**Hand-over note: desktop rack for small network and audio rooms**

I visited an installer who fits out small offices and home studios. They put switches, patch panels and audio units on desks and want a free-standing 8U two-post open rack for 19-inch equipment. They expect to take 3,000 a year.

What they need:

- **Equipment:** EIA-310, eight units, 9.5 mm square holes for cage nuts. Hole columns 465.1 ± 1.6 mm apart, at least 450 mm clear between the posts. Equipment up to 300 mm deep in any unit.
- **Load:** 50 kg spread evenly over the eight units, centre of mass 100 mm behind the mounting face, left on for years.
- **Stability:** people tug at plugs. A forward pull of 125 N at the top of the full rack must not tip it.
- **Space:** the desks have a shelf 420 mm above the top. The frame may take 330 mm from front to back.
- **Cables:** guides fixed at both sides on the same hole pitch and with the same cage nuts, plus places for the installer's 16 mm hook-and-loop straps.
- **Delivery:** by parcel, in pieces no larger than 550 x 80 x 80 mm. The complete rack weighs at most 3.5 kg. The buyer puts it together with one screwdriver.
- **Earthing:** one M5 earth point, with under 0.1 ohm from there to every structural metal piece.
- **Surroundings:** dry rooms indoors. It must not scratch or slide on a desk. Black.
- **Cost:** €25 at the works, with feet and fasteners, and no more than €4,000 for dedicated tooling.

Equipment gets swapped often, so each unit must come out forwards without disturbing the others.

## Design

## What the load does

50 kg is 490 N, or 245 N a post. It hangs 100 mm behind the mounting face, so each post is a cantilever bent backwards. The joint at its foot matters more than the post itself. The forward pull is the tipping case, and it depends on how far the weight sits behind the front feet.

## How far to lean the posts

Leaning the posts back moves the load towards the middle of the base and lowers their tops. It also drops the rear of the lowest unit towards the base. I compare angles with the same post length and feet. Tipping force = (load x its distance behind the front feet + frame weight x its distance) / height.

| Lean | Pull that tips the full rack | Height | Depth free in lowest unit |
|---|---|---|---|
| 0° | 103 N | 422 mm | unlimited |
| 6° | 131 N | 420 mm | over 300 mm |
| **6.5°** | **133 N** | **419 mm** | **over 300 mm** |
| 8° | 141 N | 418 mm | about 257 mm |
| 10° | 150 N | 416 mm | about 204 mm |

I choose 6.5°: (490 N x 111 mm + 26 N x 55 mm) / 419 mm = 133 N. At 6° less than half a millimetre would be left under the shelf. At 10° deep equipment in the lowest unit would meet the inner lips of the base. Raising all units to clear 300 mm would then take the rack to 432 mm, above the shelf, and removing the lips would free only about 267 mm. At 6.5° the underside of the lowest unit is still 51 mm - 290 mm x sin 6.5° = 18 mm above the crossbar's underside where the legs end, and the lips are 15 mm high. The place of the front feet allows this lean: they stand 16 mm behind the front edge, and 10 mm further back the pull would be only 121 N. A first rack must be measured under load and pulled, as only 1 mm under the shelf, 3 mm over the lips and 8 N are left.

A top bar has no place either. There is only 1 mm left under the shelf, and lower down it would cross the equipment.

## A base that fits in a parcel

A welded U-shaped base would be stiff, but at 504 x 294 mm it breaks the parcel limit and needs a welding fixture. I split it into a crossbar and two legs. The longest piece is then the crossbar at 496.5 mm.

The crossbar's bottom flange runs under both legs. Two half-sheared pegs a side enter holes in each leg's floor, and the front foot's stud clamps the two together. The pegs stop the leg swinging about that one stud. The legs run back to 294 mm, with the rear feet at 279 mm.

## Stopping the post at its lean

The side screws alone are a poor stop. M6 screws in 6.6 mm holes, 20 mm apart, allow 0.6 mm of slip over 20 mm. That is about 11 mm at the top of the post.

So each post also stands on a heel, cut to lie flat on the leg's floor. The load acts 102 mm behind the side screws: 245 N x 0.102 m = 25 N m a corner. The heel's middle is 31 mm behind them, so with slack screws it carries 25 / 0.031 = about 810 N.

## The post's section

| Section | For | Against |
|---|---|---|
| Plain angle | two flanges, one bend | guide holes and strap slots must share one face; its edge would land in the leg's inside bend |
| **Angle with a step and a rear flange** | second column of square holes; heel on flat floor | two more bends |

The front flange is 24.6 mm wide, the web 40 mm deep and the step 14 mm. The rear flange ends 58 mm behind the mounting face. The weakest section is at a notched row of square holes, with a section modulus of about 1,040 mm³. There, 23 N m / 1,040 mm³ = 22 MPa.

Pairs of 21 x 7 mm slots in the web take the straps. A notch marks the middle hole of each unit, and a struck line marks the unit's top.

## Sheet and process

Steel at 2 mm gives about 2.6 kg complete. At 3 mm the steel alone would be about 3.7 kg, over the limit. Thinner sheet would suffer under the heel, where local bending stress rises with the inverse square of thickness. Aluminium would save mass that nobody asks for, at a higher sheet price.

At 3,000 a year, progressive dies of this length would break the tooling budget. A turret punch makes the 96 square holes with one square tool, and also forms pegs and bosses.

| Piece | Material | Process | What it asks of the shape |
|---|---|---|---|
| Uprights, one of each hand | DC01, 2 mm, black powder | turret punch, brake, nuts pressed in | holes clear of bends; a step wide enough for the die |
| Legs, one of each hand | S355MC, 2 mm, black powder | same, with an embossed boss | lip high enough to bend; boss clear of bends |
| Crossbar | DC01, 2 mm, black powder | turret punch, brake, with half-sheared pegs and a tapped hole | reliefs where the top flange ends |
| 4 feet | rubber on a steel plate, M6 x 10 stud | bought | flat seats |
| 8 screws, M6 x 12 | blackened steel | bought, ISO 7045 | 6.6 mm holes |
| 12 self-clinching nuts, M6 | steel, rated for the hardness of S355MC | bought | 8.7 mm holes |

The square holes are punched at 9.6 mm and close to about 9.5 mm under the coat. Captive nuts let the buyer work with one screwdriver. An M6 thread cut straight into 2 mm sheet would have only two turns.

## Feet and earth

The feet's steel plates seat on the sheet, so no screw clamps rubber. The front feet sit under the crossbar's flange. The rear seats are embossed 2 mm down to the same level.

Powder insulates, so the faces clamped by the corner screws are masked. The M5 earth thread is in a bare pad on the crossbar's bottom flange.

## Order of assembly

1. At the works, press four nuts into each upright and two into each leg.
2. Slide each leg into the crossbar from behind and drop it on its pegs.
3. Screw in the four feet.
4. Stand each upright on its heel.
5. Start four front and four side screws.
6. Check the column spacing at top and bottom, then tighten.

## Check against the brief

| Target | Verdict |
|---|---|
| Eight units, square holes | Met: 24 in each front flange, about 9.5 mm coated |
| Columns 465.1 ± 1.6 mm, 450 mm clear | Met at the foot, where the crossbar's top flange spaces the posts with 0.25 mm a side. At the top it depends on the buyer's tightening and on the legs' bends, as 1.6 mm over 372 mm is only 0.25°, and the 0.8 mm to spare in the clear width half that: the bend tolerance is to be worked out, and the spacing to be tested |
| 300 mm deep in any unit | Met in the upper seven, which are free. Not shown in the lowest: it passes 3 mm above the lips, but 0.3 mm of play at slack screws lowers its rear by 0.3 x 238 / 31 = 2 mm. How far the heel's seat gives has to be worked out, and the gap measured under load; the lips may have to be lower |
| 50 kg | To be tested. Post 22 MPa; leg 106 N x 223 mm / 975 mm³ = 24 MPa; the heel's seat is the doubt. Over the years steel at these stresses won't creep; how far the rubber feet settle is to be tested too |
| 125 N forward pull | Met: 133 N by the sum above, to be tested on a first rack |
| Under 420 mm high, 330 mm deep | Depth met: 297 mm over the screw heads. Height 419 mm as drawn, to be measured on a first rack; whether feet and bends keep within the last 0.8 mm needs a tolerance sum |
| Cable guides and straps | Met: 24 side-facing holes and four slot pairs a post, 21 mm long for the 16 mm straps |
| Parcel pieces, one screwdriver | Met: longest piece 496.5 mm, none over 58 mm across; eight like screws, and feet turned in by hand |
| 3.5 kg | Met: about 2.6 kg for the pieces, declared at 2.8 kg |
| Under 0.1 ohm | To be tested |
| Grip on the desk | To be tested: the 125 N pull asks for a friction of 125 / 516 = 0.24; rubber feet serve it, and as only they touch the desk, no steel scratches it |
| Units out forwards, one at a time | Met in the lower seven: the crossbar and its screw heads stay below the lowest unit, and the seventh's top reaches 13 + 360 + 34 = 407 mm on its way out. Missed in the top one if the shelf reaches out over the front, as equipment 300 mm deep rises 34 mm on its way out along the lean. To ask the installer: can the tops of the posts stand at the shelf's front edge? |
| Dry rooms, black | Met: black powder on the steel, blackened screws |
| €25 and €4,000 | Not costed: quotes for pieces and tools are needed before release. Small turret tools instead of dies, one sheet thickness, no welding and stock feet serve it |

Weak spots, all still open:

- **Under the heel.** With slack screws I estimate a local 190 MPa at 50 kg, which is within DC01's yield range. As that range starts at 140 MPa, the legs are of S355MC, still 2 mm thick: 355 / 190 = 1.9 against yield, for a somewhat dearer sheet, a boss that is harder to form and self-clinching nuts rated for its hardness. A proof load must confirm the rating.
- **Sideways push.** The front joints resist it mainly by friction. I estimate 20 to 30 N m each, and 100 N at the top asks about 19 N m. Fitted equipment has to tie the posts. The friction must still be worked out for the torque a buyer reaches with a screwdriver.
- **Empty rack.** It tips forward at about 26 N x 55 mm / 419 mm = 3 N at the top, so the heaviest unit goes in first, and lowest. To ask the installer: can someone hold the rack until then? If not, it needs a loose weight on the rear of its legs meanwhile, as it has to stand free.

design.py (build123d, millimetres) builds the pieces and their assembly, and ends with product, the parts list, where each made piece names the folder of its shop programs. Its other words: bodies: what moves as one, the first standing still; joins: how the copies of a body hold; order: each copy with the way it comes from, and how far; carries: the load of its use; yearly: how many are made in a year; spec: the ratings, loads, sizes and flows of such a product.

FILE: design.py
"""8U desktop two-post open rack: two leaning uprights screwed into a U-shaped base of folded steel."""
from math import cos, radians, sin, tan

from build123d import *


# Sheet and frame
T = 2.0
BEND_R = 1.5  # inside radius of every bend
BEND_OUT = BEND_R + T
RELIEF_W = T  # round-ended notch where a flange ends
CORNER = 2  # free corners of legs and crossbar
WIDTH, DEPTH, BASE_H = 504, 294, 45
LEAN = 6.5
SIN, COS, TAN = sin(radians(LEAN)), cos(radians(LEAN)), tan(radians(LEAN))
LEG_Z, FLOOR_TOP = T, 2 * T  # faces of a leg's floor, which lies on the crossbar's bottom flange
WEB_X = WIDTH / 2 - T  # where an upright's web meets a leg's wall
FACE = Rot(-LEAN, 0, 0)  # the crossbar's front: z runs up the lean from the base's lower front edge

# Mounting face: EIA-310, 19 inch, square holes for cage nuts
U, UNITS = 44.45, 8
COLUMNS, OPENING = 465.1, 450.8
SQUARE, SQUARE_PITCH = 9.6, 15.875  # 9.5 once coated; three holes about the middle of each unit
NOTCH_D = 4  # marks the middle hole of a unit
FIRST_U = 51.5
TICK_L, TICK_W, TICK_DEPTH, TICK_IN = 5.5, 1, 0.2, 8.75  # line at the top of each unit, struck in and not printed

# Upright: "in" is measured from the web's outside, "back" from the front flange's face
FRONT_W = WEB_X - OPENING / 2
WEB_D, STEP_W, REAR_W = 40, 14, 20
POST_D = WEB_D - T + REAR_W
POST_TOP, POST_CORNER = FIRST_U + UNITS * U + 2, 4
FRONT_HOLE_IN = WEB_X - COLUMNS / 2
REAR_HOLE_BACK = POST_D - (COLUMNS - OPENING) / 2  # as far from the edge as the front holes
SLOT_L, SLOT_W, SLOT_ROWS, SLOT_PITCH = 21, 7, 4, 2 * U
SLOT_FIRST, SLOT_PAIR = FIRST_U + 41, 17
SLOT_BACKS = ((WEB_D - SLOT_PAIR) / 2, (WEB_D + SLOT_PAIR) / 2)
FRONT_END, WEB_END, REAR_END = 7, 10.5, 9.8  # lower ends, front to rear; the web clears the leg's inside radius
# The rear flange ends in a slanted heel, which stands on the leg's floor and stops the upright at its lean
HEEL_START = (REAR_END * COS - FLOOR_TOP) / SIN - T
HEEL_TOP = REAR_END + (POST_D - HEEL_START) * TAN

# Corner screws, M6
SCREW_D, SCREW_L, SCREW_PITCH = 6, 12, 20
SCREW_HOLE = 6.6
FRONT_SCREW_X, FRONT_SCREW_UP = 234.5, 16
SIDE_SCREW_BACK, SIDE_SCREW_UP = WEB_D / 2, 19
FRONT_SCREW_UPS = (FRONT_SCREW_UP, FRONT_SCREW_UP + SCREW_PITCH)
SIDE_SCREW_UPS = (SIDE_SCREW_UP, SIDE_SCREW_UP + SCREW_PITCH)
NUT_D, NUT_H, NUT_HOLE, NUT_SHANK = 11, 4, 8.7, 0.9  # self-clinching nuts, pressed into uprights and legs

# Crossbar
BAR_GAP = 0.25  # from the bar's ends to the legs' bends, and from the uprights to the top flange that spaces them
BAR_L = WIDTH - 2 * (BEND_OUT + BAR_GAP)
BAR_H = BASE_H / COS
BAR_TOP_L, BAR_TOP_W = OPENING - 2 * BAR_GAP, 15
BAR_FLOOR_W = 48  # bottom flange; its ends show under the legs
# Bonding: the faces that the corner screws clamp are masked, so all five steel pieces meet on bare metal
EARTH_D, EARTH_AT = 5, (190, 36)  # M5 thread for an earth lug, in a bare pad on the bottom flange

# Leg: "in" is measured from the wall's outside, heights from the crossbar's underside
FLOOR_W, LIP_H = 40, 15
FLOOR_START = 6  # floor and lip run on into the crossbar
NOSE_Z = LEG_Z + BEND_OUT  # above its bend, the wall's front edge follows the lean
PEG_D, PEG_H = 6, 1.2  # half-sheared from the crossbar into holes in the floor, to keep the leg square
PEGS = ((12, 41), (29, 30))  # in, y

# Feet: stock bumpers, rubber bonded to a steel plate with an M6 stud; the front ones clamp crossbar and leg together
FOOT_D, FOOT_TIP_D, FOOT_H, FOOT_EDGE = 24, 22, 13, 1.5
PLATE_D, PLATE_T, STUD_L = 20, 2, 10
FRONT_FOOT, REAR_FOOT = (22, 16), (FLOOR_W / 2, DEPTH - 15)  # in, y
BOSS_D = 16  # embossed down to the crossbar's level, for the rear foot

UNIT_MIDDLES = [FIRST_U + (n + 0.5) * U for n in range(UNITS)]
SQUARE_UPS = [middle + n * SQUARE_PITCH for middle in UNIT_MIDDLES for n in (-1, 0, 1)]
ON_FLOOR = (Align.CENTER, Align.CENTER, Align.MIN)


def folded_section(*corners):
    """Section of a folded strip, from the corners of its middle line."""
    with BuildSketch() as section:
        with BuildLine():
            FilletPolyline(*corners, radius=BEND_R + T / 2)
        trace(line_width=T)
    return section.sketch


def cage_nut_holes(at):
    """A column of square holes; the middle one of each unit is notched on the side toward the bend."""
    with BuildSketch() as column:
        with Locations(*[(at, up) for up in SQUARE_UPS]):
            Rectangle(SQUARE, SQUARE)
        with Locations(*[(at - SQUARE / 2, up) for up in UNIT_MIDDLES]):
            Circle(NOTCH_D / 2)
    return column.sketch


def make_upright_left():
    with BuildPart() as upright:
        with BuildSketch():
            add(folded_section((FRONT_W, T / 2), (T / 2, T / 2), (T / 2, WEB_D - T / 2),
                               (STEP_W - T / 2, WEB_D - T / 2), (STEP_W - T / 2, POST_D)))
        extrude(amount=POST_TOP)
        top = upright.edges().group_by(Axis.Z)[-1]
        fillet([top.sort_by(Axis.X)[-1], top.sort_by(Axis.Y)[-1]], POST_CORNER)
        with BuildSketch(Plane.YZ):  # lower end
            Polygon((0, 0), (POST_D, 0), (POST_D, HEEL_TOP), (HEEL_START, REAR_END), (WEB_D - BEND_OUT, WEB_END),
                    (BEND_OUT, FRONT_END), (0, FRONT_END), align=None)
        extrude(amount=FRONT_W, mode=Mode.SUBTRACT)
        with BuildSketch(Plane.XZ):  # front flange
            add(cage_nut_holes(FRONT_HOLE_IN))
            with Locations(*[(WEB_X - FRONT_SCREW_X, up) for up in FRONT_SCREW_UPS]):
                Circle(NUT_HOLE / 2)
        extrude(amount=-T, mode=Mode.SUBTRACT)
        with BuildSketch(Plane.XZ):  # unit lines
            with Locations(*[(TICK_IN, up + U / 2) for up in UNIT_MIDDLES]):
                Rectangle(TICK_L, TICK_W)
        extrude(amount=-TICK_DEPTH, mode=Mode.SUBTRACT)
        with BuildSketch(Plane.YZ):  # web
            with Locations(*[(back, SLOT_FIRST + n * SLOT_PITCH) for back in SLOT_BACKS for n in range(SLOT_ROWS)]):
                SlotOverall(SLOT_L, SLOT_W, rotation=90)
            with Locations(*[(SIDE_SCREW_BACK, up) for up in SIDE_SCREW_UPS]):
                Circle(NUT_HOLE / 2)
        extrude(amount=T, mode=Mode.SUBTRACT)
        with BuildSketch(Plane.YZ.offset(STEP_W)):  # rear flange
            add(cage_nut_holes(REAR_HOLE_BACK))
        extrude(amount=-T, mode=Mode.SUBTRACT)
    return upright.part


def make_upright_right():
    return mirror(make_upright_left(), Plane.YZ)


def leaning(back, up):
    """(y, z) in the base of a point that lies behind the crossbar's face and up the lean."""
    return back * COS + up * SIN, up * COS - back * SIN


def make_leg_left():
    floor, lip = LEG_Z + T / 2, FLOOR_W - T / 2
    with BuildPart() as leg:
        with BuildSketch(Plane.XZ):
            add(folded_section((T / 2, BASE_H), (T / 2, floor), (lip, floor), (lip, LIP_H)))
        extrude(amount=-DEPTH)
        with BuildSketch(Plane.YZ):  # the wall ends flush with the crossbar's face
            Polygon((0, 0), (NOSE_Z * TAN, 0), (NOSE_Z * TAN, NOSE_Z), leaning(0, BAR_H), (0, BASE_H), align=None)
            with Locations(*[leaning(T + SIDE_SCREW_BACK, up) for up in SIDE_SCREW_UPS]):
                Circle(SCREW_HOLE / 2)
        extrude(amount=BEND_OUT, mode=Mode.SUBTRACT)
        with Locations((BEND_OUT, 0)):  # floor and lip end behind it
            Box(FLOOR_W, FLOOR_START, LIP_H, align=Align.MIN, mode=Mode.SUBTRACT)
        fillet([edge for edge in leg.edges().filter_by(Axis.X) if round(edge.center().Z) in (LIP_H, BASE_H)], CORNER)
        with Locations(REAR_FOOT):  # boss
            Cone(BOSS_D / 2, BOSS_D / 2 + LEG_Z, LEG_Z, align=ON_FLOOR)
            with Locations((0, 0, T)):
                Cone(BOSS_D / 2, BOSS_D / 2 + LEG_Z, LEG_Z, align=ON_FLOOR, mode=Mode.SUBTRACT)
        with Locations(FRONT_FOOT, REAR_FOOT):
            Hole(NUT_HOLE / 2)
        with Locations(*PEGS):
            Hole(SCREW_HOLE / 2)
    return leg.part


def make_leg_right():
    return mirror(make_leg_left(), Plane.YZ)


def in_base(side, inward, y):
    """(x, y) in the base of a point on the left (-1) or right (1) leg."""
    return side * (WIDTH / 2 - inward), y


def make_crossbar():
    knee = (T / 2 / COS + T / 2 * TAN, T / 2)
    with BuildPart() as bar:
        with BuildSketch(Plane.YZ):
            add(folded_section((BAR_FLOOR_W, T / 2), knee, leaning(T / 2, BAR_H - T / 2), leaning(BAR_TOP_W, BAR_H - T / 2)))
        extrude(amount=BAR_L / 2)
        face = Plane(FACE * Plane.XZ.location)
        ear_root = BAR_H - BEND_OUT
        with BuildSketch(face):  # the top flange stops short of the upright
            with Locations((BAR_TOP_L / 2, ear_root)):
                Rectangle(FRONT_W + T, BAR_TOP_W, align=Align.MIN)
        extrude(amount=-BAR_TOP_W, mode=Mode.SUBTRACT)
        across_sheet = bar.edges().filter_by(lambda edge: abs(edge.length - T) < 0.01)  # round both flanges' free corners
        fillet([edge for edge in across_sheet if edge.center().X > 0 and edge.center().Y > BAR_TOP_W], CORNER)
        with BuildSketch(face):  # flat ear
            with Locations((BAR_TOP_L / 2 + RELIEF_W, ear_root)):
                Rectangle((BAR_L - BAR_TOP_L) / 2 - RELIEF_W, BAR_H - ear_root, align=Align.MIN)
        extrude(amount=-T)
        with BuildSketch(face):  # screw holes, and the end of the bend relief
            with Locations(*[(FRONT_SCREW_X, up) for up in FRONT_SCREW_UPS]):
                Circle(SCREW_HOLE / 2)
            with Locations(((BAR_TOP_L + RELIEF_W) / 2, ear_root)):
                Circle(RELIEF_W / 2)
        extrude(amount=-T, mode=Mode.SUBTRACT)
        with Locations(*[in_base(1, *peg) for peg in PEGS]):
            Cylinder(PEG_D / 2, T + PEG_H, align=ON_FLOOR)
            Cylinder(PEG_D / 2, PEG_H, align=ON_FLOOR, mode=Mode.SUBTRACT)
        with Locations(in_base(1, *FRONT_FOOT)):
            Hole(SCREW_HOLE / 2)
        mirror(about=Plane.YZ)
        with Locations(EARTH_AT):
            Hole(EARTH_D / 2)
    return bar.part


def make_foot():
    with BuildPart() as foot:
        with BuildSketch(Plane.XZ) as half:
            Polygon((0, 0), (FOOT_TIP_D / 2, 0), (FOOT_D / 2, FOOT_H), (0, FOOT_H), align=None)
            fillet(half.vertices().group_by(Axis.Y)[0].sort_by(Axis.X)[-1], FOOT_EDGE)
        revolve(axis=Axis.Z)
        with Locations((0, 0, FOOT_H)):
            Hole(PLATE_D / 2, PLATE_T)
    return foot.part


def make_foot_stud():
    with BuildPart() as stud:
        Cylinder(SCREW_D / 2, STUD_L, align=ON_FLOOR)
        with BuildSketch():
            Circle(PLATE_D / 2)
        extrude(amount=-PLATE_T)
    return stud.part


def pan_screw(d, length, head_d, head_h):
    """ISO 7045: pan head with a cross recess."""
    with BuildPart() as screw:
        with BuildSketch(Plane.XZ):
            with BuildLine():
                Polyline((0, head_h), (0, -length), (0.4 * d, -length), (d / 2, 0.1 * d - length), (d / 2, 0),
                         (head_d / 2, 0), (head_d / 2, 0.45 * head_h))
                TangentArc((0, head_h), (head_d / 2, 0.45 * head_h), tangent=(1, 0))
            make_face()
        revolve(axis=Axis.Z)
        with BuildSketch(Plane.XZ, Plane.YZ):
            with Locations((0, head_h)):
                Trapezoid(1.2 * d, 0.7 * head_h, 50, rotation=180, align=(Align.CENTER, Align.MIN))
        extrude(amount=0.1 * d, both=True, mode=Mode.SUBTRACT)
    return screw.part


def make_frame_screw():
    return pan_screw(SCREW_D, SCREW_L, head_d=12, head_h=4.6)


def make_clinch_nut():
    with BuildPart() as nut:
        Cylinder(NUT_D / 2, NUT_H, align=ON_FLOOR)
        with BuildSketch():
            Circle(NUT_HOLE / 2)
        extrude(amount=-NUT_SHANK)
        Hole(SCREW_D / 2)
    return nut.part


BASE = Pos(0, 0, FOOT_H)
SIDES = (-1, 1)
FEET = [Pos(*in_base(side, *foot)) for side in SIDES for foot in (FRONT_FOOT, REAR_FOOT)]
# Screw seats, z pointing out of the frame: four on the front, then two on each side
SEATS = [BASE * FACE * Pos(side * FRONT_SCREW_X, 0, up) * Rot(90, 0, 0) for side in SIDES for up in FRONT_SCREW_UPS]
SEATS += [BASE * FACE * Pos(side * WIDTH / 2, T + SIDE_SCREW_BACK, up) * Rot(0, side * 90, 0)
          for side in SIDES for up in SIDE_SCREW_UPS]
NUT_SEATS = [seat * Pos(0, 0, -2 * T) * Rot(180, 0, 0) for seat in SEATS]
NUT_SEATS += [BASE * place * Pos(0, 0, height) for place, height in zip(FEET, (FLOOR_TOP, T) * 2)]

if __name__ == "__main__":
    screw, nut, foot, stud = make_frame_screw(), make_clinch_nut(), make_foot(), make_foot_stud()
    assembly = Compound(children=[
        BASE * make_crossbar(),  # Crossbar-1
        BASE * FACE * Pos(-WEB_X, T, 0) * make_upright_left(),  # Upright left-1
        BASE * FACE * Pos(WEB_X, T, 0) * make_upright_right(),  # Upright right-1
        BASE * Pos(-WIDTH / 2, 0, 0) * make_leg_left(),  # Leg left-1
        BASE * Pos(WIDTH / 2, 0, 0) * make_leg_right(),  # Leg right-1
        *[seat * screw for seat in SEATS],  # Frame screw
        *[seat * nut for seat in NUT_SEATS],  # Clinch nut
        *[place * foot for place in FEET],  # Foot
        *[BASE * place * stud for place in FEET],  # Foot stud
    ])


def copies(name, *numbers):
    return [f"{name}-{n}" for n in numbers]


RATED_KG = 50
LOAD_Y, LOAD_Z = leaning(100, FIRST_U + UNITS * U / 2)  # the equipment's centre of mass
UP, FRONT, BELOW = [0, SIN, COS], [0, -COS, SIN], [0, 0, -1]
STEEL = {"material": "steel DC01", "finish": "#2e2f32 paint"}  # black powder coat
FOOT = f"rubber foot {FOOT_D} x {FOOT_H} with stud M{SCREW_D} x {STUD_L}"
UPRIGHTS, LEGS = ("Upright left", "Upright right"), ("Leg left", "Leg right")
NUTS = {piece: copies("Clinch nut", *numbers)
        for piece, numbers in zip(UPRIGHTS + LEGS, ((1, 2, 5, 6), (3, 4, 7, 8), (9, 10), (11, 12)))}

product = {
    "name": "8U desktop two-post open rack",
    "yearly": 3000,
    "pieces": {
        "Crossbar": {"folder": "crossbar", **STEEL},
        "Upright left": {"folder": "upright_left", **STEEL},
        "Upright right": {"folder": "upright_right", **STEEL},
        "Leg left": {"folder": "leg_left", **STEEL, "material": "steel S355MC"},
        "Leg right": {"folder": "leg_right", **STEEL, "material": "steel S355MC"},
        "Frame screw": {"bought": f"ISO7045 M{SCREW_D}x{SCREW_L}", "finish": "blackened steel"},
        "Clinch nut": {"bought": f"CLINCH M{SCREW_D}", "finish": "blackened steel"},  # rated for the legs' harder sheet
        "Foot": {"bought": FOOT, "material": "rubber NR", "finish": "black rubber", "grams": 5.5},
        "Foot stud": {"bought": FOOT, "material": "steel", "finish": "zinc steel", "grams": 7,
                      "threads": [{"male": True, "d": SCREW_D, "pitch": 1, "from": [0, 0, 0], "to": [0, 0, STUD_L]}]},
    },
    "bodies": {"frame": ["Crossbar-1"]},
    "joins": [[nut, f"{piece}-1", "press"] for piece, nuts in NUTS.items() for nut in nuts],
    "order": [
        # At the works: the nuts are pressed in, those of the front flanges on an offset anvil
        *[{"group": leg, "steps": [{"put": [f"{leg}-1"]}, {"put": NUTS[leg], "from": [0, 0, 1], "travel": 50}]} for leg in LEGS],
        *[{"group": upright, "steps": [{"put": [f"{upright}-1"]},
                                       {"put": NUTS[upright][:2], "path": [[0, *leaning(5, 0)], [-side * 40, 0, 0]]},
                                       {"put": NUTS[upright][2:], "from": [-side, 0, 0], "travel": 40}]}
          for side, upright in zip(SIDES, UPRIGHTS)],
        # By the user, with one screwdriver
        {"put": ["Crossbar-1"]},
        *[{"put": [f"@{leg}"], "path": [[0, 0, T], [0, 60, 0]]} for leg in LEGS],
        {"put": copies("Foot", 1, 2, 3, 4) + copies("Foot stud", 1, 2, 3, 4), "from": BELOW, "travel": 20},
        *[{"put": [f"@{upright}"], "from": UP, "travel": 60} for upright in UPRIGHTS],
        {"put": copies("Frame screw", 1, 2, 3, 4), "from": FRONT, "travel": 25},
        {"put": copies("Frame screw", 5, 6), "from": [-1, 0, 0], "travel": 25},
        {"put": copies("Frame screw", 7, 8), "from": [1, 0, 0], "travel": 25},
    ],
    "carries": [{"on": ["Upright left-1", "Upright right-1"], "newtons": RATED_KG * 9.81}],
    "spec": {
        "size": [WIDTH, DEPTH, 419],  # without the screw heads, which make it 513 x 297
        "grams": 2800,
        "rated_kg": RATED_KG,
        # The equipment's weight acts behind the uprights, and reaches them through its ears
        "loads": [{"on": upright, "newtons": RATED_KG * 9.81 / 2, "way": BELOW, "at": [side * COLUMNS / 2, LOAD_Y, FOOT_H + LOAD_Z]}
                  for side, upright in zip(SIDES, ("Upright left-1", "Upright right-1"))],
        "mates": [["Upright left-1", "rack 19 posts"], ["Upright right-1", "rack 19 posts"]],
    },
}
